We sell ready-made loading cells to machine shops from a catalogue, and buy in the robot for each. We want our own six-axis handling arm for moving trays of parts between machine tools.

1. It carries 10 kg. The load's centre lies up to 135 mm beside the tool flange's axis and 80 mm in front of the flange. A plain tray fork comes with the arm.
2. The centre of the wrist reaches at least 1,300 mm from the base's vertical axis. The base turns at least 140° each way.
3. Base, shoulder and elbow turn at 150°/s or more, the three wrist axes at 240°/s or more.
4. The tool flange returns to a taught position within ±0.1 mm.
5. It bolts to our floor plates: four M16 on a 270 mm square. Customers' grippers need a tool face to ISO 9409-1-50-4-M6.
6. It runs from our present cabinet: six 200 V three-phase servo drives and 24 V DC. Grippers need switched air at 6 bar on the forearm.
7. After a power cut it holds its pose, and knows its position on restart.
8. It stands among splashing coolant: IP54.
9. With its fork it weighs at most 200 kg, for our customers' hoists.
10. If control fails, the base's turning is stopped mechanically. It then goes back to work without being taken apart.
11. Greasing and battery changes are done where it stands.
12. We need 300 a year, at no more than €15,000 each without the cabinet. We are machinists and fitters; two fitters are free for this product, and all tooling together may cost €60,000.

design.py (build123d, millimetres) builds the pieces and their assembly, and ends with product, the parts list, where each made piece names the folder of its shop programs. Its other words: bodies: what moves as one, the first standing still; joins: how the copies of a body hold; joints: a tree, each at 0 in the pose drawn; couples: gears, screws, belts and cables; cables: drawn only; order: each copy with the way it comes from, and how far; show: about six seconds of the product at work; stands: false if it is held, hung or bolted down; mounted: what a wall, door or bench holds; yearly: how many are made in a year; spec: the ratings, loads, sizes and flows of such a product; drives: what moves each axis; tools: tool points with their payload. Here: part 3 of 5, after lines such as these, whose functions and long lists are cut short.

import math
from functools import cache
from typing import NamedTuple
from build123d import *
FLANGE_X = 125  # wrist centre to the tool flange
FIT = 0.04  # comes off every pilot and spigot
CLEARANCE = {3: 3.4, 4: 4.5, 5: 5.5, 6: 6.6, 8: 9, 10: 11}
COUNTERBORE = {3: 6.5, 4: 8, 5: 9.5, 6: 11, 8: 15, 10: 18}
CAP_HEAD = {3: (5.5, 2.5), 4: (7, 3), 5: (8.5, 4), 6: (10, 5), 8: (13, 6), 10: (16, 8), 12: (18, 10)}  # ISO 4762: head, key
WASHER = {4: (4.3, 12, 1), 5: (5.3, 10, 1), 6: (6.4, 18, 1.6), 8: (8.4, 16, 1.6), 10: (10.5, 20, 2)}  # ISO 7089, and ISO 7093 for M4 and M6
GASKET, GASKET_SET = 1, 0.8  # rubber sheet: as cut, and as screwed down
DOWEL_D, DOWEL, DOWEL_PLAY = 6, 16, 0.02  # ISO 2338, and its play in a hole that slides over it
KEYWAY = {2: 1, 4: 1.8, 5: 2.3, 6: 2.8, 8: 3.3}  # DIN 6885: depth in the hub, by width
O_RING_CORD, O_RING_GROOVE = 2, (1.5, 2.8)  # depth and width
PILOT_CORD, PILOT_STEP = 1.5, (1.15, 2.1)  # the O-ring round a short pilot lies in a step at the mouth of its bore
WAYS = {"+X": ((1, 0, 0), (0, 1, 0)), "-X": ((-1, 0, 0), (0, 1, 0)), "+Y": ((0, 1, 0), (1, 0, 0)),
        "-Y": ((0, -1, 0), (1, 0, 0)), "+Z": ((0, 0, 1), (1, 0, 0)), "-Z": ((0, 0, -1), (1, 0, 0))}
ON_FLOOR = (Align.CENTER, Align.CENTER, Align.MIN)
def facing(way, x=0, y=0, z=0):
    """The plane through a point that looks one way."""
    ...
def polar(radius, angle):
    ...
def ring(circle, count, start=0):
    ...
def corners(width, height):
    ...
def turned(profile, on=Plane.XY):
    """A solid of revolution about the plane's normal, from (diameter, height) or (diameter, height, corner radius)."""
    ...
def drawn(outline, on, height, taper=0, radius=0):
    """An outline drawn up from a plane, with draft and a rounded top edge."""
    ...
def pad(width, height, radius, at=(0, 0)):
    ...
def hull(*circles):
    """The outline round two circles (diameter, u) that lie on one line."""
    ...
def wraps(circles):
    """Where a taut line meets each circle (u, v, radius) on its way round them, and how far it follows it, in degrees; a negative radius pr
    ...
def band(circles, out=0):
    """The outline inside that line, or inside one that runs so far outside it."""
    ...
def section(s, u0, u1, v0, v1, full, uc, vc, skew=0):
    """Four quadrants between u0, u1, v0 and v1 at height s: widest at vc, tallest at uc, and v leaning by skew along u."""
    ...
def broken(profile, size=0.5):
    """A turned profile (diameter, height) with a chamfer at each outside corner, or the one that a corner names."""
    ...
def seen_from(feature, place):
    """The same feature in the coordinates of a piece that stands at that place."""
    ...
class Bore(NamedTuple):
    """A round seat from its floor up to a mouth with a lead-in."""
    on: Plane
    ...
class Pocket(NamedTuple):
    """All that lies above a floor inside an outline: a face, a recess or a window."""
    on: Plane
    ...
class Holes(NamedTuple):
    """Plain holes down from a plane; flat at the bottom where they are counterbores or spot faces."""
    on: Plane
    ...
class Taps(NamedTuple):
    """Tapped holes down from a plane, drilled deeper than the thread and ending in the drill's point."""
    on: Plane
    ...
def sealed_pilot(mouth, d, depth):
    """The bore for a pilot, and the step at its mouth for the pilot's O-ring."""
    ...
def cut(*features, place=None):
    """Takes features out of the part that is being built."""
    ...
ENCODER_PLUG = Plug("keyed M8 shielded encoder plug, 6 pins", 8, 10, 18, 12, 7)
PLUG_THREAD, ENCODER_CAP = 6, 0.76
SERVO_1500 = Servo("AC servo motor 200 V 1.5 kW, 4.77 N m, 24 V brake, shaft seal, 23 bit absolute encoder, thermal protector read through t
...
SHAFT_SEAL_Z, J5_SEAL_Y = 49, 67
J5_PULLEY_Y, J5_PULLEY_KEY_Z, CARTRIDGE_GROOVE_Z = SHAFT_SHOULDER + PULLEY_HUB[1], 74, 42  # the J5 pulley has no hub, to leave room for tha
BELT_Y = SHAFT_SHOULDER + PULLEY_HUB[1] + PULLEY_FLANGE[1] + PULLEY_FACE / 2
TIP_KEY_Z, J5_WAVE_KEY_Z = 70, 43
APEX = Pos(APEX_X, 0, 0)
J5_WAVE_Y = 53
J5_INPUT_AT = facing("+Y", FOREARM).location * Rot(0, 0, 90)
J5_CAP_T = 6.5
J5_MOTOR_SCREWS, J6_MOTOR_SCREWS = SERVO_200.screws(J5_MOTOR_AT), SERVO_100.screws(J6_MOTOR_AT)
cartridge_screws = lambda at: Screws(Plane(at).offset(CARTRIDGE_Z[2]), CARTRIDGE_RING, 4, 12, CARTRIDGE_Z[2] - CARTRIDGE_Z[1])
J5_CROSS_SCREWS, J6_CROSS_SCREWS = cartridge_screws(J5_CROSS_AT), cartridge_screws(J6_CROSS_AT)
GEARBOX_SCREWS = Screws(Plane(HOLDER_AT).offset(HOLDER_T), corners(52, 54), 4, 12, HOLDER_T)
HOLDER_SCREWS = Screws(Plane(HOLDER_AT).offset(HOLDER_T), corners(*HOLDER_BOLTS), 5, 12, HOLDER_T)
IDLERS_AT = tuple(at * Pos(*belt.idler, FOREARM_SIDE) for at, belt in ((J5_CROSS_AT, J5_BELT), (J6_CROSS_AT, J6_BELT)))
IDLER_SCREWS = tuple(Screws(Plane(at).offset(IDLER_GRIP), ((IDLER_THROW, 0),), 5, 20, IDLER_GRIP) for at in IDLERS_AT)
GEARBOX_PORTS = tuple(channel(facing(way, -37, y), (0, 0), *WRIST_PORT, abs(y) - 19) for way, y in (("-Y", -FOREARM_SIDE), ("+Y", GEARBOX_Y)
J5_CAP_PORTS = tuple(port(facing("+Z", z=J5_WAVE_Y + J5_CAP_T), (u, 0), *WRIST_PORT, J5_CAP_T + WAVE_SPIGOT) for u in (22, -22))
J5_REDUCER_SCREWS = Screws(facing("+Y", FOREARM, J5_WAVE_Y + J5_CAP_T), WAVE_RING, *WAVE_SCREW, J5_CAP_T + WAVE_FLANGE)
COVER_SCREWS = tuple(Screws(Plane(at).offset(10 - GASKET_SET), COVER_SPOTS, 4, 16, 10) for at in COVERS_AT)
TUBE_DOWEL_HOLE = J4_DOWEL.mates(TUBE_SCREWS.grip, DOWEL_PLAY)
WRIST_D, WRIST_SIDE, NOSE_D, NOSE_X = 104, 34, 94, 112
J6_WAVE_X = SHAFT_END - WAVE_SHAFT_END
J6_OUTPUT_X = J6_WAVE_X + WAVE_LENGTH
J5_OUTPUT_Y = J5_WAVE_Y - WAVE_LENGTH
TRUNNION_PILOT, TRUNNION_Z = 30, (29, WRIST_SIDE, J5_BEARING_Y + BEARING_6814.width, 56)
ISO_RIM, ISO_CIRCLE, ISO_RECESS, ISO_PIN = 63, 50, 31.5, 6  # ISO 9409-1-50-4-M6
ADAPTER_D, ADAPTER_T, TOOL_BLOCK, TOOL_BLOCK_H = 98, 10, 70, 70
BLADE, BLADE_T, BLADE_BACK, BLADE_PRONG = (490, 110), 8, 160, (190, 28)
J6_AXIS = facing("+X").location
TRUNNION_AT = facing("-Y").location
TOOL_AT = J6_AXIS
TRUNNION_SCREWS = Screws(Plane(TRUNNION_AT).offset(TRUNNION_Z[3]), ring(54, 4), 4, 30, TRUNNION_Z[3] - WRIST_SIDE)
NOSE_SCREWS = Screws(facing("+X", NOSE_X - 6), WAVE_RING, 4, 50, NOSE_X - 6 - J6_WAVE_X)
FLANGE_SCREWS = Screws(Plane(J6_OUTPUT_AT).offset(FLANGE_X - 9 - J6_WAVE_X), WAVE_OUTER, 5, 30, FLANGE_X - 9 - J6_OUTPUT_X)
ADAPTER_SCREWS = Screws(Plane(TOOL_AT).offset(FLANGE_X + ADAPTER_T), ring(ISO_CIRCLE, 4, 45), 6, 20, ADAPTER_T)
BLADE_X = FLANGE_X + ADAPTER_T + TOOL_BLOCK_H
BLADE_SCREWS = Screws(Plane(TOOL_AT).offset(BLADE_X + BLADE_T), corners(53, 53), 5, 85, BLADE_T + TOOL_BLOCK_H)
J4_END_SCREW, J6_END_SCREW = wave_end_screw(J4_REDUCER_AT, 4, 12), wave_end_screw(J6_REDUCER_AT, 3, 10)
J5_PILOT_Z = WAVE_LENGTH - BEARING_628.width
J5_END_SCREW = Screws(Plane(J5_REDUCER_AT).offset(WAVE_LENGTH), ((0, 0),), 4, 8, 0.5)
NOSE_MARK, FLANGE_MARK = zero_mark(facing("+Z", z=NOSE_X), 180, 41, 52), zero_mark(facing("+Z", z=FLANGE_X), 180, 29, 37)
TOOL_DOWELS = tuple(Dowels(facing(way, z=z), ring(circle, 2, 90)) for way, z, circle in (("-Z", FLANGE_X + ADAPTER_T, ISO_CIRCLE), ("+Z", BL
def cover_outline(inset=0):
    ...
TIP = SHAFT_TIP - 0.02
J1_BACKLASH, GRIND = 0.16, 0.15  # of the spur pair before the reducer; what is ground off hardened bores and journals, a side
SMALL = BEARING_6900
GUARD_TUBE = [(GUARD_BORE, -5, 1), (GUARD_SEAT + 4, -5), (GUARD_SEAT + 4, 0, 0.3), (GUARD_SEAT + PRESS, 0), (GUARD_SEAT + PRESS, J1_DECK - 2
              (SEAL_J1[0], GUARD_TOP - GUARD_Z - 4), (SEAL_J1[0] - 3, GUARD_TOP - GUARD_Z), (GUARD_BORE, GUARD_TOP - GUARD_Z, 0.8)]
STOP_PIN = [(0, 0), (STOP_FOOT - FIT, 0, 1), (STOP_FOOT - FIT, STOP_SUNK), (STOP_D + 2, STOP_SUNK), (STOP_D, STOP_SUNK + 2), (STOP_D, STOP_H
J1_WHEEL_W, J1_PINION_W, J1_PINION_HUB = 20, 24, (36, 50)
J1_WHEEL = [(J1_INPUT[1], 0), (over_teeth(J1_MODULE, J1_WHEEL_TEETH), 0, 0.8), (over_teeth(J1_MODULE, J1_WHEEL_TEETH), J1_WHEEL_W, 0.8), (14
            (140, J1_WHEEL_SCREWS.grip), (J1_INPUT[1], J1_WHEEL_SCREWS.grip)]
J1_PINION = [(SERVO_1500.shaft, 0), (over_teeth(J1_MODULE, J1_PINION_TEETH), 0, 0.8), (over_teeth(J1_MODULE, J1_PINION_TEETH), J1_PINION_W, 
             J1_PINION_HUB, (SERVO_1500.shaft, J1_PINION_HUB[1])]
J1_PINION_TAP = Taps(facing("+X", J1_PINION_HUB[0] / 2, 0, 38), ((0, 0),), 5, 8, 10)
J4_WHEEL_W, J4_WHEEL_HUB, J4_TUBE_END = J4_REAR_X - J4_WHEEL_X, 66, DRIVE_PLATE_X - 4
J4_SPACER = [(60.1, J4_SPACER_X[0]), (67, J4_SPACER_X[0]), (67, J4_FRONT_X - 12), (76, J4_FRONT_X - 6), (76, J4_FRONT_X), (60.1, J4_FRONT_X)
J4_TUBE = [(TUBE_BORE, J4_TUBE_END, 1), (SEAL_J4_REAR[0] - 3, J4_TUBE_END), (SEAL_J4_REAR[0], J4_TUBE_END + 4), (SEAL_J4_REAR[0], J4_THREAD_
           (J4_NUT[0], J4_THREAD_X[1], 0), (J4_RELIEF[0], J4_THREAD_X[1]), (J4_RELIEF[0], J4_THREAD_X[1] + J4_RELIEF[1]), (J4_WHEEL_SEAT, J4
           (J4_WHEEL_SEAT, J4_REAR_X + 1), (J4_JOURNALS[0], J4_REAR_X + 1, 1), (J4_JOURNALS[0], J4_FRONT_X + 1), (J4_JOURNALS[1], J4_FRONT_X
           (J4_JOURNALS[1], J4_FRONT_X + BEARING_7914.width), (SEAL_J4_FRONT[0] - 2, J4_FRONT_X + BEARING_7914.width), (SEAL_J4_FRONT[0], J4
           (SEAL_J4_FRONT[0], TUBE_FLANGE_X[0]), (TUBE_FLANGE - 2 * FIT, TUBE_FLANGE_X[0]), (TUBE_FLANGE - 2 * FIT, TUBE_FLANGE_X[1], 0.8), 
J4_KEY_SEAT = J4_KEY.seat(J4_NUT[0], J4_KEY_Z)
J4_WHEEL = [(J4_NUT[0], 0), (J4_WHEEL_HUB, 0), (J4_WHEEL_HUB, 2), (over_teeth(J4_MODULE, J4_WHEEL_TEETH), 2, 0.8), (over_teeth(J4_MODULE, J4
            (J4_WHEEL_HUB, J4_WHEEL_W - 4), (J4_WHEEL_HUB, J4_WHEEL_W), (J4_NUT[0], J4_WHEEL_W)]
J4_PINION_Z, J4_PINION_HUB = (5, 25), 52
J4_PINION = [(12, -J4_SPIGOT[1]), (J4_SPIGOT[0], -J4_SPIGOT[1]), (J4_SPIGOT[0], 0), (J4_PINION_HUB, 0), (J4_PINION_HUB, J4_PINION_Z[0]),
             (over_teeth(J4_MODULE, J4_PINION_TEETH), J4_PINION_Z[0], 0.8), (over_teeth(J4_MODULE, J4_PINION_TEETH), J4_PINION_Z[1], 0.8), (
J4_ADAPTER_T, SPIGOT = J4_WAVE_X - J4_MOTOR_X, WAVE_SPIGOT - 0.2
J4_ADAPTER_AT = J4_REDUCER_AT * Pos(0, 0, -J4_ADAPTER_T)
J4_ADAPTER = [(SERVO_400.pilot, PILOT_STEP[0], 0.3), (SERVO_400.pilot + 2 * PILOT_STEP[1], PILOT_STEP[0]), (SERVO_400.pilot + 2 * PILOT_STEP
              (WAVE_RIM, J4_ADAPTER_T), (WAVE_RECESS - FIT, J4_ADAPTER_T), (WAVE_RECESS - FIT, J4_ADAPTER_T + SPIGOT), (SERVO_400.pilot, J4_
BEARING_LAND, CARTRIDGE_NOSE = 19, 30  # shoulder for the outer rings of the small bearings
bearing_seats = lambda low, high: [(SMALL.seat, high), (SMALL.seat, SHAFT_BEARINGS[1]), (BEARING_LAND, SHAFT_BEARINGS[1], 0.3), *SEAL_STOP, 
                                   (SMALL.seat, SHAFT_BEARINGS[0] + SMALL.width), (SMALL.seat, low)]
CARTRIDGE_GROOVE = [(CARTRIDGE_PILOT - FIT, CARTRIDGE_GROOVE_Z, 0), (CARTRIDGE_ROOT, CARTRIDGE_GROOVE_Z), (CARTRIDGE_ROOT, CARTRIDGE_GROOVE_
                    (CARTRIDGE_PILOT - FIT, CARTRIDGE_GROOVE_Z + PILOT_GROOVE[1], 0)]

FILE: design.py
CARTRIDGE = [(CARTRIDGE_PILOT - FIT, CARTRIDGE_Z[0]), *CARTRIDGE_GROOVE, (CARTRIDGE_PILOT - FIT, CARTRIDGE_Z[1]), (CARTRIDGE_FLANGE, CARTRIDGE_Z[1]), (CARTRIDGE_FLANGE, CARTRIDGE_Z[2]),
             (CARTRIDGE_NOSE, CARTRIDGE_Z[2]), (CARTRIDGE_NOSE, CARTRIDGE_Z[3]), *bearing_seats(CARTRIDGE_Z[0], CARTRIDGE_Z[3])]
TRUNNION = [(TRUNNION_PILOT - FIT, TRUNNION_Z[0]), (TRUNNION_PILOT - FIT, TRUNNION_Z[1]), (BEARING_6814.journal, TRUNNION_Z[1], 1), (BEARING_6814.journal, TRUNNION_Z[2]),
            (BEARING_6814.bore + 6, TRUNNION_Z[2]), (BEARING_6814.bore + 6, TRUNNION_Z[3]), (CARTRIDGE_NOSE, TRUNNION_Z[3]), (CARTRIDGE_NOSE, CARTRIDGE_Z[3]),
            *bearing_seats(TRUNNION_Z[0], CARTRIDGE_Z[3])]
CIRCLIP_Z = SHAFT_BEARINGS[1] + SMALL.width
J5_CAP = [(SMALL.seat, J5_WAVE_Y - SPIGOT), (WAVE_RECESS - FIT, J5_WAVE_Y - SPIGOT), (WAVE_RECESS - FIT, J5_WAVE_Y), (WAVE_RIM, J5_WAVE_Y), (WAVE_RIM, J5_WAVE_Y + J5_CAP_T),
          (CARTRIDGE_NOSE, J5_WAVE_Y + J5_CAP_T), (CARTRIDGE_NOSE, J5_SEAL_Y), (SEAL_J5_INPUT[1], J5_SEAL_Y), (SEAL_J5_INPUT[1], J5_SEAL_Y - SEAL_J5_INPUT[2]),
          (BEARING_LAND, J5_SEAL_Y - SEAL_J5_INPUT[2], 0.3), (BEARING_LAND, CIRCLIP_Z + 0.2, 0.3), (SMALL.seat, CIRCLIP_Z + 0.2)]  # its shoulder leaves the shaft 0.2 of end play


def shaft_profile(tip, start, collar, shoulder=SHAFT_SHOULDER):
    """A wrist shaft: the seat of a gear or wave generator, a collar, the plunge-ground seat of bearings and seal with a circlip groove, the pulley's seat."""
    return [(0, start), (tip - 0.02, start), (tip - 0.02, collar[0]), (SHAFT_COLLAR, collar[0], 0.3), (SHAFT_COLLAR, collar[1], 0.3), (SMALL.journal, collar[1]), (SMALL.journal, CIRCLIP_Z, 0),
            (CIRCLIP_GROOVE[0], CIRCLIP_Z), (CIRCLIP_GROOVE[0], CIRCLIP_Z + CIRCLIP_GROOVE[1]), (SMALL.journal, CIRCLIP_Z + CIRCLIP_GROOVE[1], 0), (SMALL.journal, shoulder),
            (TIP, shoulder), (TIP, SHAFT_END), (0, SHAFT_END)]


BEVEL_SHAFT = shaft_profile(MITRE_SMALL.bore, 9, (MITRE_SMALL.back, SHAFT_BEARINGS[0]))
J5_CROSS_SHAFT = shaft_profile(MITRE_LARGE.bore, 15, (MITRE_LARGE.back, SHAFT_BEARINGS[0]))
J5_INPUT_SHAFT = shaft_profile(SHAFT_TIP, J5_OUTPUT_Y + J5_END_SCREW.grip, (J5_WAVE_Y - WAVE_HUB_Z, SHAFT_BEARINGS[1]), J5_PULLEY_Y)
# Each wrist shaft is induction hardened over the width of its lip seal before it is ground: DIN 3760 asks for 45 HRC or more under a lip
SHAFT_TRACK, J5_INPUT_TRACK = (SHAFT_SEAL_Z - SEAL_SHAFT[2], SHAFT_SEAL_Z), (J5_SEAL_Y - SEAL_J5_INPUT[2], J5_SEAL_Y)
TIP_SEAT = TIP_KEY.seat(SHAFT_TIP, TIP_KEY_Z)
BEVEL_SHAFT_SEATS, J5_CROSS_SEATS = ((gear.key.seat(gear.bore, gear.key_z), TIP_SEAT) for gear in (MITRE_SMALL, MITRE_LARGE))
J5_INPUT_SEATS = tuple(SMALL_KEY.seat(SHAFT_TIP, z) for z in (J5_WAVE_KEY_Z, J5_PULLEY_KEY_Z))
IDLER_Z = (BELT_Y - FOREARM_SIDE - BEARING_6003.width / 2, BELT_Y - FOREARM_SIDE + BEARING_6003.width / 2)
IDLER_TOP = IDLER_Z[1] + IDLER_HEAD[2]
IDLER_ECCENTRIC = [(0, 0), (BEARING_6003.bore - FIT, 0), (BEARING_6003.bore - FIT, IDLER_Z[1]), (IDLER_HEAD[0], IDLER_Z[1], 0.3), (IDLER_HEAD[0], IDLER_TOP, 0.3), (0, IDLER_TOP)]
IDLER_HEXAGON = RegularPolygon(IDLER_HEAD[1] / 2, 6, major_radius=False)
IDLER_HOLES = tuple(seen_from(holes, IDLERS_AT[0]) for holes in (IDLER_SCREWS[0].sunk(IDLER_TOP - IDLER_GRIP), IDLER_SCREWS[0].holes()))
end_tap = lambda on, m: Taps(on, ((0, 0),), m, 2.5 * m, 3 * m)
BEVEL_SHAFT_TAP, J5_INPUT_TAP = end_tap(facing("+Z", z=SHAFT_END), J6_END_SCREW.m), end_tap(facing("-Z", z=J5_INPUT_SHAFT[0][1]), J5_END_SCREW.m)

NOSE_FROM = J6_WAVE_X + WAVE_FLANGE
NOSE_RING = [(WAVE_BODY, NOSE_FROM), (NOSE_D, NOSE_FROM), (NOSE_D, NOSE_X, 1), (SEAL_J6[1], NOSE_X, 0.3), (SEAL_J6[1], NOSE_X - SEAL_J6[2]), (WAVE_OUTPUT + 4, NOSE_X - SEAL_J6[2]),
             (WAVE_OUTPUT + 4, J6_WAVE_X + WAVE_BODY_Z + 2), (WAVE_BODY, J6_WAVE_X + WAVE_BODY_Z + 2)]
TOOL_FLANGE = [(0, J6_OUTPUT_X - WAVE_SPIGOT), (WAVE_CENTRE - FIT, J6_OUTPUT_X - WAVE_SPIGOT), (WAVE_CENTRE - FIT, J6_OUTPUT_X), (SEAL_J6[0] - 2, J6_OUTPUT_X), (SEAL_J6[0], J6_OUTPUT_X + 3),
               (SEAL_J6[0], NOSE_X + 1), (ISO_RIM, NOSE_X + 1), (ISO_RIM, FLANGE_X), (ISO_RECESS, FLANGE_X), (ISO_RECESS, FLANGE_X - 6), (0, FLANGE_X - 6)]  # ISO 9409-1-50-4-M6
ADAPTER_BORE = 20
TOOL_ADAPTER = [(ADAPTER_BORE, FLANGE_X - 4), (ISO_RECESS - FIT, FLANGE_X - 4), (ISO_RECESS - FIT, FLANGE_X), (ADAPTER_D, FLANGE_X, 1), (ADAPTER_D, FLANGE_X + ADAPTER_T, 1),
                (ADAPTER_BORE, FLANGE_X + ADAPTER_T)]
FLANGE_DOWEL_HOLE = Holes(facing("+Z", z=FLANGE_X), ((ISO_CIRCLE / 2, 0),), ISO_PIN, DOWEL / 2)
ADAPTER_DOWEL_HOLE = Holes(facing("+Z", z=FLANGE_X + ADAPTER_T), FLANGE_DOWEL_HOLE.spots, ISO_PIN - 0.03, ADAPTER_T)
ADAPTER_TOOL_HOLES = TOOL_DOWELS[0].mates(ADAPTER_T, DOWEL_PLAY)


def spur_teeth(module, teeth, backlash):
    """The outline that the hob leaves: involute teeth of 20 degrees, one of them on +x."""
    pitch, root, rim = module * teeth / 2, module * (teeth / 2 - 1.25), module * (teeth / 2 + 1.1)
    base, start = pitch * math.cos(math.radians(20)), root + 0.3 * module
    involute = lambda r: math.degrees(math.sqrt(max((r / base) ** 2 - 1, 0)) - math.acos(min(base / r, 1)))
    half = lambda r: 90 / teeth - math.degrees(backlash / 4 / pitch) - involute(r) + involute(pitch)
    radii, edges = [start + (rim - start) * k / 5 for k in range(6)], []
    for at in (360 * k / teeth for k in range(teeth)):
        rising, falling = ([polar(r, at + side * half(r)) for r in radii] for side in (-1, 1))
        edges += [Edge.make_spline([Vector(p) for p in flank]) for flank in (rising, falling)]
        edges += [Edge.make_line(rising[-1], falling[-1]), Edge.make_three_point_arc(falling[0], polar(root, at + 180 / teeth), polar(start, at + 360 / teeth - half(start)))]
    return Pos(0, 0, -5) * Face(Wire(edges))


def keyway(bore, width):
    with BuildSketch() as way:
        Rectangle(bore / 2 + KEYWAY[width], width, align=(Align.MIN, Align.CENTER))
    return way.sketch


def make_guard_tube():
    with BuildPart() as tube:
        add(turned(broken(GUARD_TUBE)))
    return tube.part


def make_stop_pin():
    with BuildPart() as pin:
        add(turned(broken(STOP_PIN)))
    return pin.part


def make_j1_wheel():
    with BuildPart() as wheel:
        add(turned(broken(J1_WHEEL)))
        extrude(spur_teeth(J1_MODULE, J1_WHEEL_TEETH, J1_BACKLASH), J1_WHEEL_W + 10, (0, 0, 1), mode=Mode.INTERSECT)
        cut(J1_WHEEL_SCREWS.holes(), place=J1_WHEEL_AT)
    return wheel.part


def make_j1_pinion():
    with BuildPart() as pinion:
        add(turned(broken(J1_PINION)))
        extrude(spur_teeth(J1_MODULE, J1_PINION_TEETH, J1_BACKLASH), J1_PINION_HUB[1] + 10, (0, 0, 1), mode=Mode.INTERSECT)
        extrude(keyway(SERVO_1500.shaft, SERVO_1500.key), J1_PINION_HUB[1], (0, 0, 1), mode=Mode.SUBTRACT)
        cut(J1_PINION_TAP)
    return pinion.part


def make_j4_tube():
    with BuildPart() as tube:
        add(turned(broken(J4_TUBE)))
        cut(J4_KEY_SEAT)
        cut(TUBE_SCREWS.holes(), TUBE_DOWEL_HOLE, place=J4_AXIS)
    return tube.part


def make_j4_spacer():
    with BuildPart() as spacer:
        add(turned(broken(J4_SPACER)))
    return spacer.part


def make_idler_eccentric():
    with BuildPart() as eccentric:
        add(turned(broken(IDLER_ECCENTRIC)))
        extrude(IDLER_HEXAGON, IDLER_TOP, (0, 0, 1), mode=Mode.INTERSECT)
        cut(*IDLER_HOLES)
    return eccentric.part


def make_j4_wheel():
    with BuildPart() as wheel:
        add(turned(broken(J4_WHEEL)))
        extrude(spur_teeth(J4_MODULE, J4_WHEEL_TEETH, J4_BACKLASH), J4_WHEEL_W + 10, (0, 0, 1), mode=Mode.INTERSECT)
        extrude(keyway(J4_NUT[0], J4_KEY.width), J4_WHEEL_W, (0, 0, 1), mode=Mode.SUBTRACT)
    return wheel.part


def make_j4_pinion():
    with BuildPart() as pinion:
        add(turned(broken(J4_PINION)))
        extrude(Pos(0, 0, -J4_SPIGOT[1]) * spur_teeth(J4_MODULE, J4_PINION_TEETH, J4_BACKLASH), J4_SPIGOT[1] + J4_PINION_Z[1] + 10, (0, 0, 1), mode=Mode.INTERSECT)
        cut(J4_PINION_SCREWS.holes(), J4_PINION_SCREWS.sunk(J4_PINION_Z[1] - J4_PINION_SCREWS.grip), place=J4_PINION_AT)
    return pinion.part


def make_j4_motor_adapter():
    with BuildPart() as adapter:
        add(turned(broken(J4_ADAPTER)))
        cut(J4_REDUCER_SCREWS.holes(), J4_REDUCER_SCREWS.sunk(5), J4_MOTOR_SCREWS.taps(), place=J4_ADAPTER_AT)
    return adapter.part


def make_bearing_cartridge():
    with BuildPart() as cartridge:
        add(turned(broken(CARTRIDGE)))
        cut(cartridge_screws(Location()).holes())
    return cartridge.part


def make_trunnion():
    with BuildPart() as trunnion:
        add(turned(broken(TRUNNION)))
        cut(TRUNNION_SCREWS.holes(), place=TRUNNION_AT)
    return trunnion.part


def make_j5_cap():
    with BuildPart() as cap:
        add(turned(broken(J5_CAP)))
        cut(J5_REDUCER_SCREWS.holes(), place=J5_INPUT_AT)
        cut(*J5_CAP_PORTS)
    return cap.part


def make_bevel_shaft():
    with BuildPart() as shaft:
        add(turned(broken(BEVEL_SHAFT)))
        cut(*BEVEL_SHAFT_SEATS, BEVEL_SHAFT_TAP)
    return shaft.part


def make_j5_cross_shaft():
    with BuildPart() as shaft:
        add(turned(broken(J5_CROSS_SHAFT)))
        cut(*J5_CROSS_SEATS)
    return shaft.part


def make_j5_input_shaft():
    with BuildPart() as shaft:
        add(turned(broken(J5_INPUT_SHAFT)))
        cut(*J5_INPUT_SEATS, J5_INPUT_TAP)
    return shaft.part


def make_nose_ring():
    with BuildPart() as nose:
        add(turned(broken(NOSE_RING)))
        cut(NOSE_SCREWS.holes(), NOSE_SCREWS.sunk(6), place=J6_AXIS)
        cut(NOSE_MARK)
    return nose.part


def make_tool_flange():
    with BuildPart() as flange:
        add(turned(broken(TOOL_FLANGE)))
        cut(FLANGE_SCREWS.holes(), FLANGE_SCREWS.sunk(9), ADAPTER_SCREWS.taps(), place=TOOL_AT)
        cut(FLANGE_DOWEL_HOLE, FLANGE_MARK)
    return flange.part


def make_tool_adapter():
    with BuildPart() as adapter:
        add(turned(broken(TOOL_ADAPTER)))
        cut(ADAPTER_SCREWS.holes(), BLADE_SCREWS.taps(ADAPTER_T), place=TOOL_AT)
        cut(ADAPTER_DOWEL_HOLE, ADAPTER_TOOL_HOLES)
    return adapter.part


# ================================================================ Milled pieces
DRIVE_PLATE_OUTLINE = band(DRIVE_PLATE)
DRIVE_PLATE_BORES = (Bore(facing("-Z", -J4_CENTRES, 0, DRIVE_PLATE_T), WAVE_BODY, DRIVE_PLATE_T), Bore(facing("-Z", z=SEAL_J4_REAR[2] + 0.5), SEAL_J4_REAR[1], SEAL_J4_REAR[2] + 0.5),
                     Bore(facing("-Z", z=DRIVE_PLATE_T), J4_NUT[0] + 2, DRIVE_PLATE_T - SEAL_J4_REAR[2] - 0.5, 0))
seal_line = lambda out=0: hull((GEAR_ROOM_SEAL[0] + 2 * out, 0), (GEAR_ROOM_SEAL[1] + 2 * out, -J4_CENTRES))
DRIVE_PLATE_GROOVE = Pocket(facing("+Z", z=DRIVE_PLATE_T - O_RING_GROOVE[0]), seal_line(O_RING_GROOVE[1] / 2) - seal_line(-O_RING_GROOVE[1] / 2), O_RING_GROOVE[0])
GEARBOX_J5_PILOT = sealed_pilot(facing("-X", GEARBOX_X[0]), SERVO_200.pilot, 4)
GEARBOX_J6_PILOT = sealed_pilot(facing("+X", GEARBOX_X[1]), SERVO_100.pilot, GEARBOX_X[1] - 12)
GEARBOX_PILOTS = tuple(Bore(facing(way), CARTRIDGE_PILOT, GEARBOX_Y) for way in ("+Y", "-Y"))
GEARBOX_GEAR_ROOM = Bore(facing("-X", -6), 44, -6 - GEARBOX_X[0] - 4, 0)
GEARBOX_CARTRIDGE_ROOM = Bore(facing("-Y", y=-GEARBOX_Y), CARTRIDGE_FLANGE + 2, FOREARM_SIDE - GEARBOX_Y)
# The groove squeezes the conduit in its middle, and opens toward both ends so that no edge bears on a bend
CLAMP_MOUTHS = tuple(Bore(facing(way, z=CLAMP[2]), CONDUIT - 0.6, CLAMP[1] / 2, 3) for way in ("-Y", "+Y"))
CLAMP_HOLES = Holes(facing("+Z", z=CLAMP[2]), CLAMP_SCREWS[0].spots, CLEARANCE[5], CLAMP[2])
BLOCK_Z = FLANGE_X + ADAPTER_T
BLOCK_HEAD_ROOM = Holes(facing("-Z", z=BLOCK_Z), ADAPTER_SCREWS.spots, COUNTERBORE[6], 7)
BLOCK_ARCH = Pocket(facing("-X", 14 - TOOL_BLOCK / 2, 0, BLADE_X), pad(18, 60, 8.9), 14)


def make_drive_plate():
    with BuildPart() as plate:
        extrude(DRIVE_PLATE_OUTLINE, DRIVE_PLATE_T, (0, 0, 1))
        cut(*DRIVE_PLATE_BORES, DRIVE_PLATE_GROOVE)
        cut(DRIVE_PLATE_SCREWS.holes(), DRIVE_PLATE_DOWEL.mates(DRIVE_PLATE_T), J4_REDUCER_SCREWS.taps(), JUNCTION_SCREWS.taps(), place=DRIVE_PLATE_AT)
    return plate.part


def make_wrist_gearbox():
    with BuildPart() as box:
        with Locations((GEARBOX_X[0], -FOREARM_SIDE, 0)):
            Box(GEARBOX_X[1] - GEARBOX_X[0], GEARBOX_Y + FOREARM_SIDE, GEARBOX_H, align=(Align.MIN, Align.MIN, Align.CENTER))
        cut(*GEARBOX_J5_PILOT, *GEARBOX_J6_PILOT, *GEARBOX_PILOTS, GEARBOX_GEAR_ROOM, GEARBOX_CARTRIDGE_ROOM, *GEARBOX_PORTS)
        cut(*(screws.taps() for screws in (J5_MOTOR_SCREWS, J6_MOTOR_SCREWS, J5_CROSS_SCREWS, J6_CROSS_SCREWS, GEARBOX_SCREWS)), place=APEX)
    return box.part


def make_conduit_clamp():
    with BuildPart() as half:
        Box(*CLAMP, align=ON_FLOOR)
        cut(*CLAMP_MOUTHS, CLAMP_HOLES)
    return half.part


def make_tool_block():
    with BuildPart() as block:
        add(drawn(pad(TOOL_BLOCK, TOOL_BLOCK, 4), facing("+Z", z=BLOCK_Z), TOOL_BLOCK_H))
        cut(BLOCK_HEAD_ROOM, BLOCK_ARCH, *TOOL_DOWELS)
        cut(BLADE_SCREWS.holes(), place=TOOL_AT)
    return block.part


# ================================================================ Pieces cut from sheet; each lies on z = 0
HOLDER_HOLE, HOLDER_PLUG_HOLE = 40, 10
BLADE_HOLES = Holes(facing("+Z", z=BLADE_T), BLADE_SCREWS.spots, CLEARANCE[BLADE_SCREWS.m], BLADE_T)
BLADE_DOWEL_HOLES = BLADE_HOLES._replace(spots=TOOL_DOWELS[1].spots, d=DOWEL_D + DOWEL_PLAY)
PANEL_AT = PANEL_ON.location
PANEL_TOP = facing("+Z", z=PANEL_T)
PANEL_HOLES = Holes(PANEL_TOP, PANEL_SCREWS.spots, CLEARANCE[PANEL_SCREWS.m], PANEL_T)
PANEL_TAPS = (Taps(PANEL_TOP, PLUG_SCREWS.spots, 4, PANEL_T + 2, PANEL_T + 3), Taps(PANEL_TOP, STANDOFF_SPOTS, 3, PANEL_T + 2, PANEL_T + 3),
              Taps(PANEL_TOP, (EARTH_SPOT,), 5, PANEL_T + 2, PANEL_T + 4))


def connector_plate_outline():
    with BuildSketch() as outline:
        RectangleRounded(*PANEL, 8)
        with Locations(*PLUG_SPOTS):
            RectangleRounded(*PLUG_CUT, 2, mode=Mode.SUBTRACT)
    return outline.sketch


def make_connector_plate():
    with BuildPart() as plate:
        extrude(connector_plate_outline(), PANEL_T, (0, 0, 1))
        cut(*PANEL_TAPS, PANEL_HOLES)
    return plate.part


def make_arm_cover():
    with BuildPart() as cover:
        with BuildSketch():
            RectangleRounded(*ARM_COVER, ARM_COVER[0] / 2 - 1)
            with Locations(*ARM_COVER_SCREWS.spots):
                Circle(CLEARANCE[ARM_COVER_SCREWS.m] / 2, mode=Mode.SUBTRACT)
        extrude(amount=ARM_COVER_T)
    return cover.part


def make_stop_hatch():
    with BuildPart() as hatch:
        with BuildSketch():
            RectangleRounded(*HATCH, 4)
            with Locations(*HATCH_SCREWS.spots):
                Circle(CLEARANCE[HATCH_SCREWS.m] / 2, mode=Mode.SUBTRACT)
        extrude(amount=HATCH_T)
    return hatch.part


def make_hub_cover(d, screws):
    with BuildPart() as cover:
        with BuildSketch():
            Circle(d / 2)
            with Locations(*screws.spots):
                Circle(CLEARANCE[screws.m] / 2, mode=Mode.SUBTRACT)
        extrude(amount=HUB_COVER_T)
    return cover.part


def make_equipment_plate():
    with BuildPart() as plate:
        with BuildSketch():
            RectangleRounded(*PLATE, 6)
            with Locations(*PLATE_SCREWS.spots, *corners(PLATE[0] - 25, PLATE[1] - 25)):
                Circle(CLEARANCE[PLATE_SCREWS.m] / 2, mode=Mode.SUBTRACT)
        extrude(amount=PLATE_T)
    return plate.part


def make_gearbox_holder():
    with BuildPart() as holder:
        with BuildSketch():
            RectangleRounded(*HOLDER, 6)
            Circle(HOLDER_HOLE / 2, mode=Mode.SUBTRACT)
            with Locations(*GEARBOX_SCREWS.spots):
                Circle(CLEARANCE[GEARBOX_SCREWS.m] / 2, mode=Mode.SUBTRACT)
            with Locations(*HOLDER_SCREWS.spots):
                Circle(CLEARANCE[HOLDER_SCREWS.m] / 2, mode=Mode.SUBTRACT)
            with Locations((GEARBOX_PORTS[0].on.origin.X, 0)):
                Circle(HOLDER_PLUG_HOLE / 2, mode=Mode.SUBTRACT)
        extrude(amount=HOLDER_T)
    return holder.part


def blade_outline():
    tip, half = BLADE[0] - BLADE_BACK, BLADE[1] / 2
    side = [(-BLADE_BACK, 12), (-TOOL_BLOCK / 2 - 20, half), (tip, half), (tip, half - BLADE_PRONG[1]), (tip - BLADE_PRONG[0], half - BLADE_PRONG[1])]
    with BuildSketch() as outline:
        Polygon(*side, *[(u, -v) for u, v in side[::-1]], align=None)
        fillet(outline.vertices(), 10)
    return outline.sketch


def make_tool_blade():
    with BuildPart() as blade:
        extrude(blade_outline(), BLADE_T, (0, 0, 1))
        cut(BLADE_HOLES, BLADE_DOWEL_HOLES)
    return blade.part


def make_connector_gasket():
    with BuildPart() as gasket:
        with BuildSketch():
            RectangleRounded(*PANEL, 8)
            RectangleRounded(*PANEL_WINDOW, 11, mode=Mode.SUBTRACT)
            with Locations(*PANEL_SCREWS.spots):
                Circle(CLEARANCE[PANEL_SCREWS.m] / 2, mode=Mode.SUBTRACT)
        extrude(amount=GASKET)
    return gasket.part


def make_base_cover():
    with BuildPart() as cover:
        with BuildSketch():
            add(base_opening(1))
            with Locations(*FLOOR_SPOTS):
                Circle(CLEARANCE[FLOOR_SCREWS.m] / 2, mode=Mode.SUBTRACT)
        extrude(amount=FLOOR_T)
    return cover.part

def make_base_gasket():
    with BuildPart() as gasket:
        with BuildSketch():
            add(base_opening(1))
            add(base_opening(LEDGE_W), mode=Mode.SUBTRACT)
            with Locations(*FLOOR_SPOTS):
                Circle(CLEARANCE[FLOOR_SCREWS.m] / 2, mode=Mode.SUBTRACT)
        extrude(amount=GASKET)
    return gasket.part


def make_box_gasket():
    with BuildPart() as gasket:
        with BuildSketch():
            RectangleRounded(BOX[0] - 1, BOX[1] - 1, 11.5)
            RectangleRounded(BOX[0] - 2 * BOX_WALL - 6, BOX[1] - 2 * BOX_WALL - 6, 6, mode=Mode.SUBTRACT)
            with Locations(*BOX_SCREWS.spots):
                Circle(7)
                Circle(CLEARANCE[BOX_SCREWS.m] / 2, mode=Mode.SUBTRACT)
        extrude(amount=GASKET)
    return gasket.part


def elbow_joint_face(inset):
    """The outline of the elbow's open end, in four arcs a quadrant."""
    x, y0, y1, z0, z1, *shape = ELBOW[0]
    quadrants = section(0, y0 + inset, y1 - inset, z0 + inset, z1 - inset, *shape).edges()
    return Face(Wire([Edge.make_three_point_arc(*(quadrant @ ((k + t) / 4) for t in (0, 0.5, 1))) for quadrant in quadrants for k in range(4)]))


def make_elbow_gasket():
    spots = [(y, -v) for y, v in ELBOW_COVER_SCREWS.spots]
    with BuildPart() as gasket:
        with BuildSketch():
            add(elbow_joint_face(1))
            add(elbow_joint_face(ELBOW_WALL), mode=Mode.SUBTRACT)
            for y, z in spots:  # an ear over each rib
                add(Pos(y, z) * Rot(0, 0, math.degrees(math.atan2(z, 0.6 * (y + 30)))) * hull((15, 0), (22, 20)))
            add(elbow_joint_face(1), mode=Mode.INTERSECT)
            with Locations(*spots):
                Circle(CLEARANCE[ELBOW_COVER_SCREWS.m] / 2, mode=Mode.SUBTRACT)
        extrude(amount=GASKET, dir=(0, 0, 1))
    return gasket.part


def make_cover_gasket():
    with BuildPart() as gasket:
        with BuildSketch():
            add(cover_outline(0.5))
            add(cover_outline(COVER_WALL + 1), mode=Mode.SUBTRACT)
            with Locations(*COVER_SPOTS):
                Circle(6)
                Circle(CLEARANCE[COVER_SCREWS[0].m] / 2, mode=Mode.SUBTRACT)
        extrude(amount=GASKET)
    return gasket.part


def make_battery_board():
    with BuildPart() as board:
        with BuildSketch():
            RectangleRounded(*BOARD, 3)
            with Locations(*BOARD_SCREWS.spots):
                Circle(1.6, mode=Mode.SUBTRACT)
            with Locations(*((cell + u, v) for cell in BOARD_CELLS for u, v in CELL_PEGS)):
                Circle(1.3, mode=Mode.SUBTRACT)
        extrude(amount=BOARD_T)
    return board.part

# ================================================================ Bought parts, to their catalogue sizes; balls, windings and the reducers' teeth are left out
def hexagon(across, z, height):
    with BuildPart() as nut:
        with BuildSketch(Plane.XY.offset(z)):
            RegularPolygon(across / 2, 6, major_radius=False)
        extrude(amount=height)
    return nut.part


@cache
def make_cap_screw(m, length):
    head, key = CAP_HEAD[m]
    with BuildPart() as screw:
        add(turned([(0, -length), (0.78 * m, -length), (m, 0.12 * m - length), (m, 0), (head, 0), (head, 0.9 * m), (head - 0.2 * m, m), (0, m)]))
        add(hexagon(key, 0.45 * m, m), mode=Mode.SUBTRACT)
    return screw.part


def make_set_screw(m, length):
    with BuildPart() as screw:
        add(turned([(0, -length), (0.78 * m, -length), (m, 0.12 * m - length), (m, 0), (0, 0)]))
        add(hexagon(m / 2, -m / 2, m), mode=Mode.SUBTRACT)
    return screw.part


@cache
def make_washer(m):
    bore, outside, thick = WASHER[m]
    with BuildPart() as washer:
        add(turned([(bore, 0), (outside, 0), (outside, thick), (bore, thick)]))
    return washer.part


def motor_outline(servo):
    """The square frame, relieved at its corners for the screws and their key."""
    relief = CAP_HEAD[servo.m][0] / 2 + 1
    with BuildSketch() as outline:
        Rectangle(servo.frame, servo.frame)
        with Locations(*ring(servo.circle + math.sqrt(2) * (servo.frame / 2 - 2 * relief), 4, 45)):
            RectangleRounded(servo.frame / 2, servo.frame / 2, relief, mode=Mode.SUBTRACT)
    return outline.sketch


def motor_socket(servo, plug):
    with BuildPart() as socket:
        add(drawn(pad(plug.socket, plug.socket, 2), servo.socket(plug).offset(-plug.deep), plug.deep))
        add(turned([(0, 0), (plug.m, 0), (plug.m, PLUG_THREAD), (0, PLUG_THREAD)], servo.socket(plug)))
    return socket.part


def rotor_profile(servo, play=0):
    shaft, magnets = servo.shaft + play, 0.55 * servo.frame + 10 * play
    front, rear = -servo.flange - 6 + 10 * play, 4 - servo.stator - 10 * play
    end = 8 - servo.length - 10 * play
    return [(0, end), (0.6 * shaft, end), (0.6 * shaft, rear), (magnets, rear), (magnets, front), (shaft + 3, front), (shaft + 3, SERVO_SHOULDER), (shaft, SERVO_SHOULDER), (shaft, servo.reach), (0, servo.reach)]


def make_servo_stator(servo):
    with BuildPart() as stator:
        add(drawn(pad(servo.frame, servo.frame, servo.frame / 14), Plane.XY.offset(-servo.flange), servo.flange))
        add(drawn(motor_outline(servo), Plane.XY.offset(-servo.stator), servo.stator))
        add(turned(broken([(0, 0, 0), (servo.pilot - FIT, 0, 0), (servo.pilot - FIT, SERVO_PILOT), (0, SERVO_PILOT)])))
        add(motor_socket(servo, servo.power))
        add(turned(rotor_profile(servo, 0.1)), mode=Mode.SUBTRACT)
        cut(servo.screws(Location()).holes())
    return stator.part


def make_servo_brake(servo):
    with BuildPart() as brake:
        add(drawn(motor_outline(servo), Plane.XY.offset(-servo.stator), -servo.brake))
        add(turned(rotor_profile(servo, 0.1)), mode=Mode.SUBTRACT)
    return brake.part


def make_servo_encoder(servo):
    cap, top = ENCODER_CAP * servo.frame, -servo.stator - servo.brake
    with BuildPart() as encoder:
        add(turned([(0, -servo.length), (cap, -servo.length, servo.frame / 20), (cap, top), (0, top)]))
        add(motor_socket(servo, ENCODER_PLUG))
        add(turned(rotor_profile(servo, 0.1)), mode=Mode.SUBTRACT)
    return encoder.part


def shaft_end_tap(servo):
    m = 6 if servo.shaft > 14 else 4
    return Taps(facing("+Z", z=servo.reach), ((0, 0),), m, 3 * m, 3 * m + 2)


MOTOR_MITRES = {SERVO_200: (MITRE_LARGE, -GEARBOX_X[0]), SERVO_100: (MITRE_SMALL, GEARBOX_X[1])}  # gear, and its apex from the motor's flange


def gear_spacer(servo):
    """Bore, outside and length of the ring between a wrist motor's shoulder and its gear, which takes the thrust and is picked to set the mesh."""
    gear, apex = MOTOR_MITRES[servo]
    return servo.shaft, servo.shaft + 5, apex - gear.back - SERVO_SHOULDER


def make_sleeve(bore, outside, length):
    with BuildPart() as sleeve:
        add(turned(broken([(bore, 0), (outside, 0), (outside, length), (bore, length)], 0.3)))
    return sleeve.part


def make_servo_rotor(servo):
    with BuildPart() as rotor:
        add(turned(broken(rotor_profile(servo), 0.4)))
        if servo.key:
            add(drawn(pad(servo.key - 0.02, servo.reach - 14, servo.key / 2 - 0.1), facing("+X", z=servo.reach / 2 + 5), servo.shaft / 2 + KEYWAY[servo.key] - 0.3))
            cut(shaft_end_tap(servo))
        else:
            gear, apex = MOTOR_MITRES[servo]
            cut(gear.key.seat(servo.shaft, apex - gear.key_z))
    return rotor.part


def make_motor_plug(plug):
    with BuildPart() as body:
        add(turned([(plug.m, 0), (plug.d, 0), (plug.d, 0.4 * plug.length), (plug.d - 2, 0.4 * plug.length), (plug.d - 2, 0.8 * plug.length), (plug.d - 3.5, plug.length),
                    (0, plug.length), (0, PLUG_THREAD + 0.6), (plug.m, PLUG_THREAD + 0.6)]))
    return body.part


def main_bearing(reducer, play=0):
    """The reducer's pair of main bearings, as one collar that locates the carrier in the case."""
    bore, outside, low, high = reducer.carrier - 2, reducer.carrier + 8 + 2 * play, reducer.rim_from - play, reducer.rim_to + play
    return turned([(bore, low), (outside, low), (outside, high), (bore, high)])


def make_reducer_case(reducer):
    (ring_d, z), (deep, wide) = reducer.o_rings[0], O_RING_GROOVE
    body = reducer.body - FIT
    with BuildPart() as case:
        add(turned([(reducer.carrier + 0.1, 7), (body, 7), (body, reducer.rim_from), (reducer.rim, reducer.rim_from), (reducer.rim, reducer.rim_to), (body, reducer.rim_to),
                    (body, z - wide / 2), (reducer.body - 2 * deep, z - wide / 2), (reducer.body - 2 * deep, z + wide / 2), (body, z + wide / 2),
                    (body, reducer.length - 1), (body - 2, reducer.length), (reducer.carrier + 0.1, reducer.length)]))
        add(main_bearing(reducer, 0.05), mode=Mode.SUBTRACT)
        cut(reducer.case_screws(Location()).holes())
    return case.part


def centre_gear_collar(play=0):
    """The bearing that holds the centre gear in the hollow reducer."""
    return turned([(J1_INPUT[0], -30 - play), (REDUCER_1.bore + 16 + 2 * play, -30 - play), (REDUCER_1.bore + 16 + 2 * play, play - 20), (J1_INPUT[0], play - 20)])


def pin_holes(on, spots):
    return Holes(on, spots, DOWEL_D + DOWEL_PLAY, DOWEL / 2 + 0.5)


def make_reducer_carrier(reducer):
    (ring_d, z), (deep, wide) = reducer.o_rings[1], O_RING_GROOVE
    with BuildPart() as carrier:
        add(turned([(reducer.bore, 0), (ring_d - wide, 0), (ring_d - wide, deep), (ring_d + wide, deep), (ring_d + wide, 0), (reducer.carrier - 1, 0), (reducer.carrier - FIT, 0.5),
                    (reducer.carrier - FIT, reducer.length), (reducer.bore, reducer.length)]))
        add(main_bearing(reducer))
        if reducer is REDUCER_1:
            add(centre_gear_collar(0.05).moved(Pos(0, 0, J1_WHEEL_Z - J1_SEAT_Z)), mode=Mode.SUBTRACT)
        cut(reducer.output_taps, pin_holes(facing("-Z"), reducer.dowel(Location()).spots))
    return carrier.part


J1_CENTRE_TAPS = seen_from(J1_WHEEL_SCREWS.taps(), J1_WHEEL_AT)._replace(depth=J1_INPUT[3] + 1)


def make_j1_centre_gear():
    bore, spigot, flange, thick = J1_INPUT
    low, shoulder = J1_SEAT_Z + INPUT_GEAR_Z - J1_WHEEL_Z, J1_BEARING_Z - J1_WHEEL_Z
    journal, top = BEARING_6912.journal, shoulder + BEARING_6912.width
    with BuildPart() as gear:
        add(turned([(bore, low), (REDUCER_1.bore - 0.1, low), (REDUCER_1.bore - 0.1, -thick), (flange, -thick), (flange, 0), (spigot - FIT, 0),
                    (spigot - FIT, shoulder - 0.5), (spigot - 1, shoulder), (journal, shoulder), (journal, top - 0.5), (journal - 1, top), (bore, top)]))
        add(centre_gear_collar())
        cut(Holes(Plane.XY, J1_CENTRE_TAPS.spots, J1_CENTRE_TAPS.m, thick))
    return gear.part


def make_input_gear(servo, reducer, end_screw):
    """The reducer's own input gear, on the motor's shaft."""
    end = servo.reach + end_screw.grip
    with BuildPart() as gear:
        add(turned([(servo.shaft + 0.02, 8), (32, 8), (32, servo.reach + 4), (20, servo.reach + 8), (20, end - 14), (reducer.bore - 2, end - 12), (reducer.bore - 2, end),
                    (CLEARANCE[end_screw.m], end), (CLEARANCE[end_screw.m], servo.reach), (servo.shaft + 0.02, servo.reach)]))
        extrude(keyway(servo.shaft, servo.key), servo.reach, (0, 0, 1), mode=Mode.SUBTRACT)
    return gear.part


def make_circular_spline():
    ((_, z), (ring_d, _)), (deep, wide), body = WAVE_O_RINGS, O_RING_GROOVE, WAVE_BODY - FIT
    with BuildPart() as housing:
        add(turned([(WAVE_RECESS, 0), (ring_d - wide, 0), (ring_d - wide, deep), (ring_d + wide, deep), (ring_d + wide, 0), (WAVE_RIM, 0), (WAVE_RIM, WAVE_FLANGE), (body, WAVE_FLANGE),
                    (body, z - wide / 2), (WAVE_BODY - 2 * deep, z - wide / 2), (WAVE_BODY - 2 * deep, z + wide / 2), (body, z + wide / 2), (body, WAVE_BODY_Z - 0.5), (WAVE_BODY - 1, WAVE_BODY_Z),
                    (WAVE_OUTPUT + 0.06, WAVE_BODY_Z), (WAVE_OUTPUT + 0.06, 14), (WAVE_CUP[1] + 0.1, 14), (WAVE_CUP[1] + 0.1, WAVE_SPIGOT), (WAVE_RECESS, WAVE_SPIGOT)]))
        cut(Holes(facing("-Z"), WAVE_RING, CLEARANCE[4], WAVE_FLANGE))
    return housing.part


def make_flexspline():
    with BuildPart() as output:
        add(turned([(WAVE_CUP[0] + 0.1, 4), (WAVE_CUP[1], 4), (WAVE_CUP[1], 14.05), (WAVE_OUTPUT - FIT, 14.05), (WAVE_OUTPUT - FIT, WAVE_LENGTH - 0.5), (WAVE_OUTPUT - 1, WAVE_LENGTH),
                    (WAVE_CENTRE + WAVE_H7, WAVE_LENGTH), (WAVE_CENTRE + WAVE_H7, WAVE_LENGTH - WAVE_PLATE), (WAVE_CUP[0] + 0.1, WAVE_LENGTH - WAVE_PLATE)]))
        cut(WAVE_TAPS, pin_holes(WAVE_TAPS.on, WAVE_PINS), Bore(facing("+Z", z=WAVE_LENGTH - PILOT_STEP[0]), WAVE_CENTRE + 2 * PILOT_STEP[1], PILOT_STEP[0], 0))
    return output.part


def make_wave_generator(bore, key, end_screw=None):
    """Its hub is bored for a shaft with a key: down to a web for the end screw, or right through to a boss that a bearing's inner ring lies against."""
    hub_end, through = WAVE_SHAFT_END + WAVE_WEB, end_screw is None
    end = [(12, hub_end), (12, J5_PILOT_Z), (0, J5_PILOT_Z)] if through else [(0, hub_end)]
    with BuildPart() as generator:
        add(turned([(0, WAVE_HUB_Z), (22, WAVE_HUB_Z), (22, 4.5), (WAVE_CUP[0], 4.5), (WAVE_CUP[0], 12), (22, 12), (22, hub_end), *end]))
        with BuildSketch():
            Circle(bore / 2 + 0.01)
            add(keyway(bore, key))
        extrude(amount=J5_PILOT_Z if through else WAVE_SHAFT_END, mode=Mode.SUBTRACT)
        if not through:
            cut(end_screw.holes()._replace(on=Plane.XY.offset(hub_end)))
    return generator.part


@cache
def make_o_ring(d, cord=O_RING_CORD):
    with BuildPart() as o_ring:
        Torus(d / 2, cord / 2)
    return o_ring.part


def make_gear_room_o_ring():
    """As it lies in the oval groove of the drive plate."""
    line = seal_line().wire()
    with BuildPart() as o_ring:
        with BuildSketch(Plane(line @ 0, z_dir=line % 0)):
            Circle(O_RING_CORD / 2)
        sweep(path=line)
    return o_ring.part


def ball_track(bearing, play=0):
    """The row of balls as one ring, by which a floating outer ring is kept over its inner ring."""
    return make_o_ring((bearing.bore + bearing.outside) / 2, 0.28 * (bearing.outside - bearing.bore) + 2 * play).moved(Pos(0, 0, bearing.width / 2))


def make_inner_ring(bearing, floats=False):
    with BuildPart() as inner:
        add(turned(broken([(bearing.bore, 0), (bearing.race, 0, 0), (bearing.race, bearing.width, 0), (bearing.bore, bearing.width)], 0.3)))
        if floats:
            add(ball_track(bearing))
    return inner.part


def make_outer_ring(bearing, floats=False):
    with BuildPart() as outer:
        add(turned(broken([(bearing.race + 0.1, 0, 0), (bearing.outside, 0), (bearing.outside, bearing.width), (bearing.race + 0.1, bearing.width, 0)], 0.3)))
        if floats:
            add(ball_track(bearing, 0.03), mode=Mode.SUBTRACT)
    return outer.part


def make_shaft_seal(d, outside, width):
    """Air side on z = 0, open side up."""
    case = [(0.93, 0), (1, 0.1), (1, 0.9), (0.93, 1), (0.76, 1), (0.72, 0.95), (0.72, 0.28)]
    lip = [(0.3, 0.28), (0.25, 0.42), (0.3, 0.56), (0.41, 0.6), (0.41, 0.74), (0.3, 0.95), (0.23, 0.95), (0, 0.72), (0.205, 0.28), (0.22, 0)]
    with BuildPart() as seal:
        add(turned([(d + a * (outside - d), b * width) for a, b in case] + [(d + 2 * a * min(width, (outside - d) * 0.7), b * width) for a, b in lip]))
    return seal.part


def make_lock_nut():
    m, pitch, outside, width = J4_NUT
    with BuildPart() as nut:
        add(turned([(m, 0), (outside, 0), (outside, width - 2), (outside - 9, width), (m, width)]))
        with PolarLocations(outside / 2, 4):
            Box(5, 6, width, align=ON_FLOOR, mode=Mode.SUBTRACT)
    return nut.part


@cache
def make_parallel_key(size):
    with BuildPart() as key:
        with BuildSketch():
            SlotOverall(size.length, size.width)
        extrude(amount=size.height)
    return key.part


def make_circlip():
    inner = CIRCLIP_GROOVE[0] / 2
    with BuildPart() as clip:
        with BuildSketch():
            with Locations((0, 0.35)):
                Circle(inner + 1.45)
            with Locations((0, -inner - 0.6)):
                RectangleRounded(8.4, 4.2, 1)
            Circle(inner, mode=Mode.SUBTRACT)
            Rectangle(2.4, 4 * inner, align=(Align.CENTER, Align.MAX), mode=Mode.SUBTRACT)
            with Locations((2.7, -inner - 1.2), (-2.7, -inner - 1.2)):
                Circle(0.75, mode=Mode.SUBTRACT)
        extrude(amount=1)
    return clip.part


def set_screw_hole(hub, bore, z, way="+X"):
    return Taps(facing(way, *(hub / 2 * v for v in WAYS[way][0][:2]), z), ((0, 0),), 4, (hub - bore) / 2 + 1, (hub - bore) / 2 + 1.2)


def make_mitre_gear(gear):
    """Teeth that run to the apex, with their form laid on the back cone; a tooth stands on +x."""
    cone = gear.module * gear.teeth / math.sqrt(2)
    at = lambda along, out: (math.sqrt(2) * (along + out), (along - out) / math.sqrt(2))
    toe, tip, root = 1 - gear.face / cone, gear.module, -1.25 * gear.module
    base = cone * math.cos(math.radians(20))
    involute = lambda r: math.sqrt(max((r / base) ** 2 - 1, 0)) - math.acos(min(base / r, 1))
    half = lambda out: (cone + out) * (gear.module * (math.pi / 4 + 0.05) / cone + involute(cone + out) - involute(cone))
    flank = [(out, half(out)) for out in (root, -0.6 * gear.module, -0.2 * gear.module, 0.25 * gear.module, 0.7 * gear.module, 1.2 * gear.module)]
    gap = [Vector(at(cone, out)[0] / 2, side, at(cone, out)[1]) for out, side in flank + [(out, -side) for out, side in flank[::-1]]]
    cutter = Solid.make_loft([Wire.make_polygon([point * size for point in gap]) for size in (toe - 0.1, 1.1)], True)
    heel, front = at(cone, 1.6 * root), at(cone * toe, 1.6 * root * toe)
    with BuildPart() as mitre:
        add(turned([(gear.bore, front[1]), front, at(cone * toe, tip * toe), at(cone, tip), heel, (gear.hub, heel[1]), (gear.hub, gear.back), (gear.bore, gear.back)]))
        with PolarLocations(0, gear.teeth, 180 / gear.teeth):
            add(cutter, mode=Mode.SUBTRACT)
        extrude(keyway(gear.bore, gear.key.width), gear.back, (0, 0, 1), mode=Mode.SUBTRACT)
        cut(set_screw_hole(gear.hub, gear.bore, gear.screw_z))
    return mitre.part


over_pulley = lambda teeth: teeth * BELT_PITCH / math.pi - 2 * BELT_LAND
pulley_screw_z = lambda with_hub: PULLEY_HUB[1] / 2 if with_hub else J5_PULLEY_KEY_Z - SHAFT_SHOULDER


def pulley_taps(teeth, with_hub):
    """Through the hub, or from between the teeth of a pulley that has none."""
    return [set_screw_hole(PULLEY_HUB[0] if with_hub else over_pulley(teeth), SHAFT_TIP, pulley_screw_z(with_hub), way) for way in ("+X", "+Y")]


def make_pulley(teeth, flanged, turn=0, with_hub=True):
    """Its keyway is on +x, and a groove so many degrees further on."""
    (hub, neck), (flange, lip), over = PULLEY_HUB, PULLEY_FLANGE, over_pulley(teeth)
    top, rim = neck + lip + PULLEY_FACE, flange if flanged else over
    with BuildSketch() as groove:
        Polygon((0.3, 1), (-1.28, 0.92), (-1.28, -0.92), (0.3, -1), align=None)
        fillet(groove.vertices().sort_by(Axis.X)[:2], 0.88)
    with BuildPart() as pulley:
        add(turned([*([(SHAFT_TIP, 0), (hub, 0), (hub, neck)] if with_hub else [(SHAFT_TIP, neck)]), (over, neck), (over, top + lip), (SHAFT_TIP, top + lip)]))
        with BuildSketch(Plane.XY.offset(neck)):
            with PolarLocations(over / 2, teeth, turn):
                add(groove.sketch)
        extrude(amount=PULLEY_FACE + 2 * lip, mode=Mode.SUBTRACT)
        if flanged:
            add([turned([(hub, z), (rim, z), (rim, z + lip), (hub, z + lip)]) for z in (neck, top)])
        extrude(keyway(SHAFT_TIP, TIP_KEY.width), top + lip, (0, 0, 1), mode=Mode.SUBTRACT)
        cut(*pulley_taps(teeth, with_hub))
    return pulley.part


def belt_runs(belt):
    """For each wheel: its circle, the angle at which the belt meets it, and the lengths of pitch line on it and on to the next."""
    wheels = belt.wheels
    free = [math.sqrt((u2 - u1) ** 2 + (v2 - v1) ** 2 - (r1 - r2) ** 2) for (u1, v1, r1), (u2, v2, r2) in zip(wheels, wheels[1:] + wheels[:1])]
    return [(wheel, start, math.radians(angle) * wheel[2], straight) for wheel, (start, angle), straight in zip(wheels, wraps(wheels), free)]


def belt_point(belt, teeth, out=0):
    """The point so many teeth along the belt from the back of the cross shaft's pulley, and so far outside the pitch line."""
    runs = belt_runs(belt)
    s = (teeth / belt.teeth * (length := sum(on + free for wheel, start, on, free in runs)) + math.radians((180 - runs[0][1]) % 360) * runs[0][0][2]) % length
    for (u, v, r), start, on, free in runs:
        if s <= on + free:
            normal = start + math.degrees(min(s, on) / r)
            return Vector(u, v) + Vector(polar(r + out, normal)) + Vector(polar(max(s - on, 0), normal + 90))
        s -= on + free


def driven_groove(belt):
    """The angle at which a tooth of the belt lies on the driven pulley."""
    tooth = belt_point(belt, belt.teeth // 2)
    return math.degrees(math.atan2(tooth.Y, tooth.X - BELT_CENTRES))


def make_belt(belt):
    """Round the pulleys at the origin and on +x, and under its idler."""
    tooth = [(-u, depth) for u, depth in BELT_TOOTH[::-1]] + list(BELT_TOOTH)
    with BuildPart() as loop:
        with BuildSketch(Plane.XY.offset(-BELT_W / 2)):
            add(band(belt.wheels, BELT_BACK))
            Polygon(*[belt_point(belt, k + u / BELT_PITCH, -BELT_LAND - depth) for k in range(belt.teeth) for u, depth in tooth], align=None, mode=Mode.SUBTRACT)
        extrude(amount=BELT_W)
    return loop.part


def make_grease_nipple():
    with BuildPart() as nipple:
        add(turned([(0, -5.5), (8.8, -5.5), (10, -4.9), (10, 0), (6, 3), (4.9, 4.4), (4.9, 5.8), (6.5, 6.8), (6.5, 7.9), (3.2, 10.5), (0, 10.5)]))
        add(hexagon(11, 0, 3))
    return nipple.part


def make_screw_plug():
    with BuildPart() as plug:
        add(turned([(0, -8), (8.6, -8), (10, -7.3), (10, 0), (14, 0), (14, 2.5), (13, 3), (0, 3)]))
        add(hexagon(5, -2, 5), mode=Mode.SUBTRACT)
    return plug.part


def make_flush_plug():
    m = WRIST_PORT[0]
    with BuildPart() as plug:
        add(turned([(0, -m), (m - 1.2, -m), (m, 0.6 - m), (m, 0), (0, 0)]))
        add(hexagon(m / 2, -m / 2, m), mode=Mode.SUBTRACT)
    return plug.part


HOSE, DRAIN_UNION_H = 8, 20


def make_drain_union():
    m = WRIST_PORT[0]
    with BuildPart() as union:
        add([turned([(0, -m), (m - 1.2, -m), (m, 0.6 - m), (m, 0), (10.5, 0), (10.5, DRAIN_UNION_H), (0, DRAIN_UNION_H)]), hexagon(11, 0, 5)])
        add(turned([(0, -m), (5, -m), (5, 6), (HOSE + 0.2, 6), (HOSE + 0.2, DRAIN_UNION_H), (0, DRAIN_UNION_H)]), mode=Mode.SUBTRACT)
    return union.part


def make_grease_outlet():
    """A bulkhead union with its cap screwed on."""
    with BuildPart() as union:
        add(turned([(HOSE + 0.2, -18), (10.5, -18), (10.5, -9), (UNION_PORT[0], -8), (UNION_PORT[0], 6), (15, 6), (15, 16, 1), (0, 16), (0, 12), (6, 12), (6, -4), (HOSE + 0.2, -4)]))
        add(hexagon(14, 0, 4))
        Cylinder(3, 10, mode=Mode.SUBTRACT)
    return union.part


FITTING_H, FITTING_BORE, PORT_THREAD = 28, 26, 7


def make_cable_gland(size):
    m, dome = size.port[0], size.height - 8
    with BuildPart() as gland:
        add(turned([(0, -PORT_THREAD), (m - 1.4, -PORT_THREAD), (m, 0.7 - PORT_THREAD), (m, dome), (size.across - 1, dome), (size.across - 1, size.height, 3), (0, size.height)]))
        add([hexagon(size.across, 0, 4), hexagon(size.across, 7, dome - 7)])
        Cylinder(size.cables[1] / 2 + 0.1, 4 * size.height, mode=Mode.SUBTRACT)
    return gland.part


def make_conduit_fitting():
    m = CONDUIT_PORT[0]
    with BuildPart() as fitting:
        add(turned([(0, -PORT_THREAD), (m - 1.4, -PORT_THREAD), (m, 0.7 - PORT_THREAD), (m, 0), (35, 0), (35, 9), (37, 9), (37, FITTING_H, 2), (0, FITTING_H)]))
        add(hexagon(36, 0, 6))
        add(turned([(0, -PORT_THREAD), (FITTING_BORE, -PORT_THREAD), (FITTING_BORE, 8), (CONDUIT + 0.4, 8), (CONDUIT + 0.4, FITTING_H), (0, FITTING_H)]), mode=Mode.SUBTRACT)
    return fitting.part


ANGLE_BEND = 36
ANGLE_SOCKET = facing("+X", ANGLE_BEND, 0, 6 + ANGLE_BEND)


def make_angled_fitting():
    m = CONDUIT_PORT[0]
    with BuildPart() as fitting:
        add([turned([(0, -PORT_THREAD), (m - 1.4, -PORT_THREAD), (m, 0.7 - PORT_THREAD), (m, 0), (0, 0)]), hexagon(36, 0, 6)])
        Cylinder(FITTING_BORE / 2, 2 * PORT_THREAD, mode=Mode.SUBTRACT)
        with BuildSketch(Plane.XY.offset(6)):
            Circle(17)
            Circle(FITTING_BORE / 2, mode=Mode.SUBTRACT)
        revolve(axis=Axis((ANGLE_BEND, 0, 6), (0, 1, 0)), revolution_arc=90)
        add(turned([(FITTING_BORE, 0), (37, 0), (37, 20, 2), (CONDUIT + 0.4, 20), (CONDUIT + 0.4, 2), (FITTING_BORE, 2)], ANGLE_SOCKET))
    return fitting.part


INSERT_DEPTH = 14
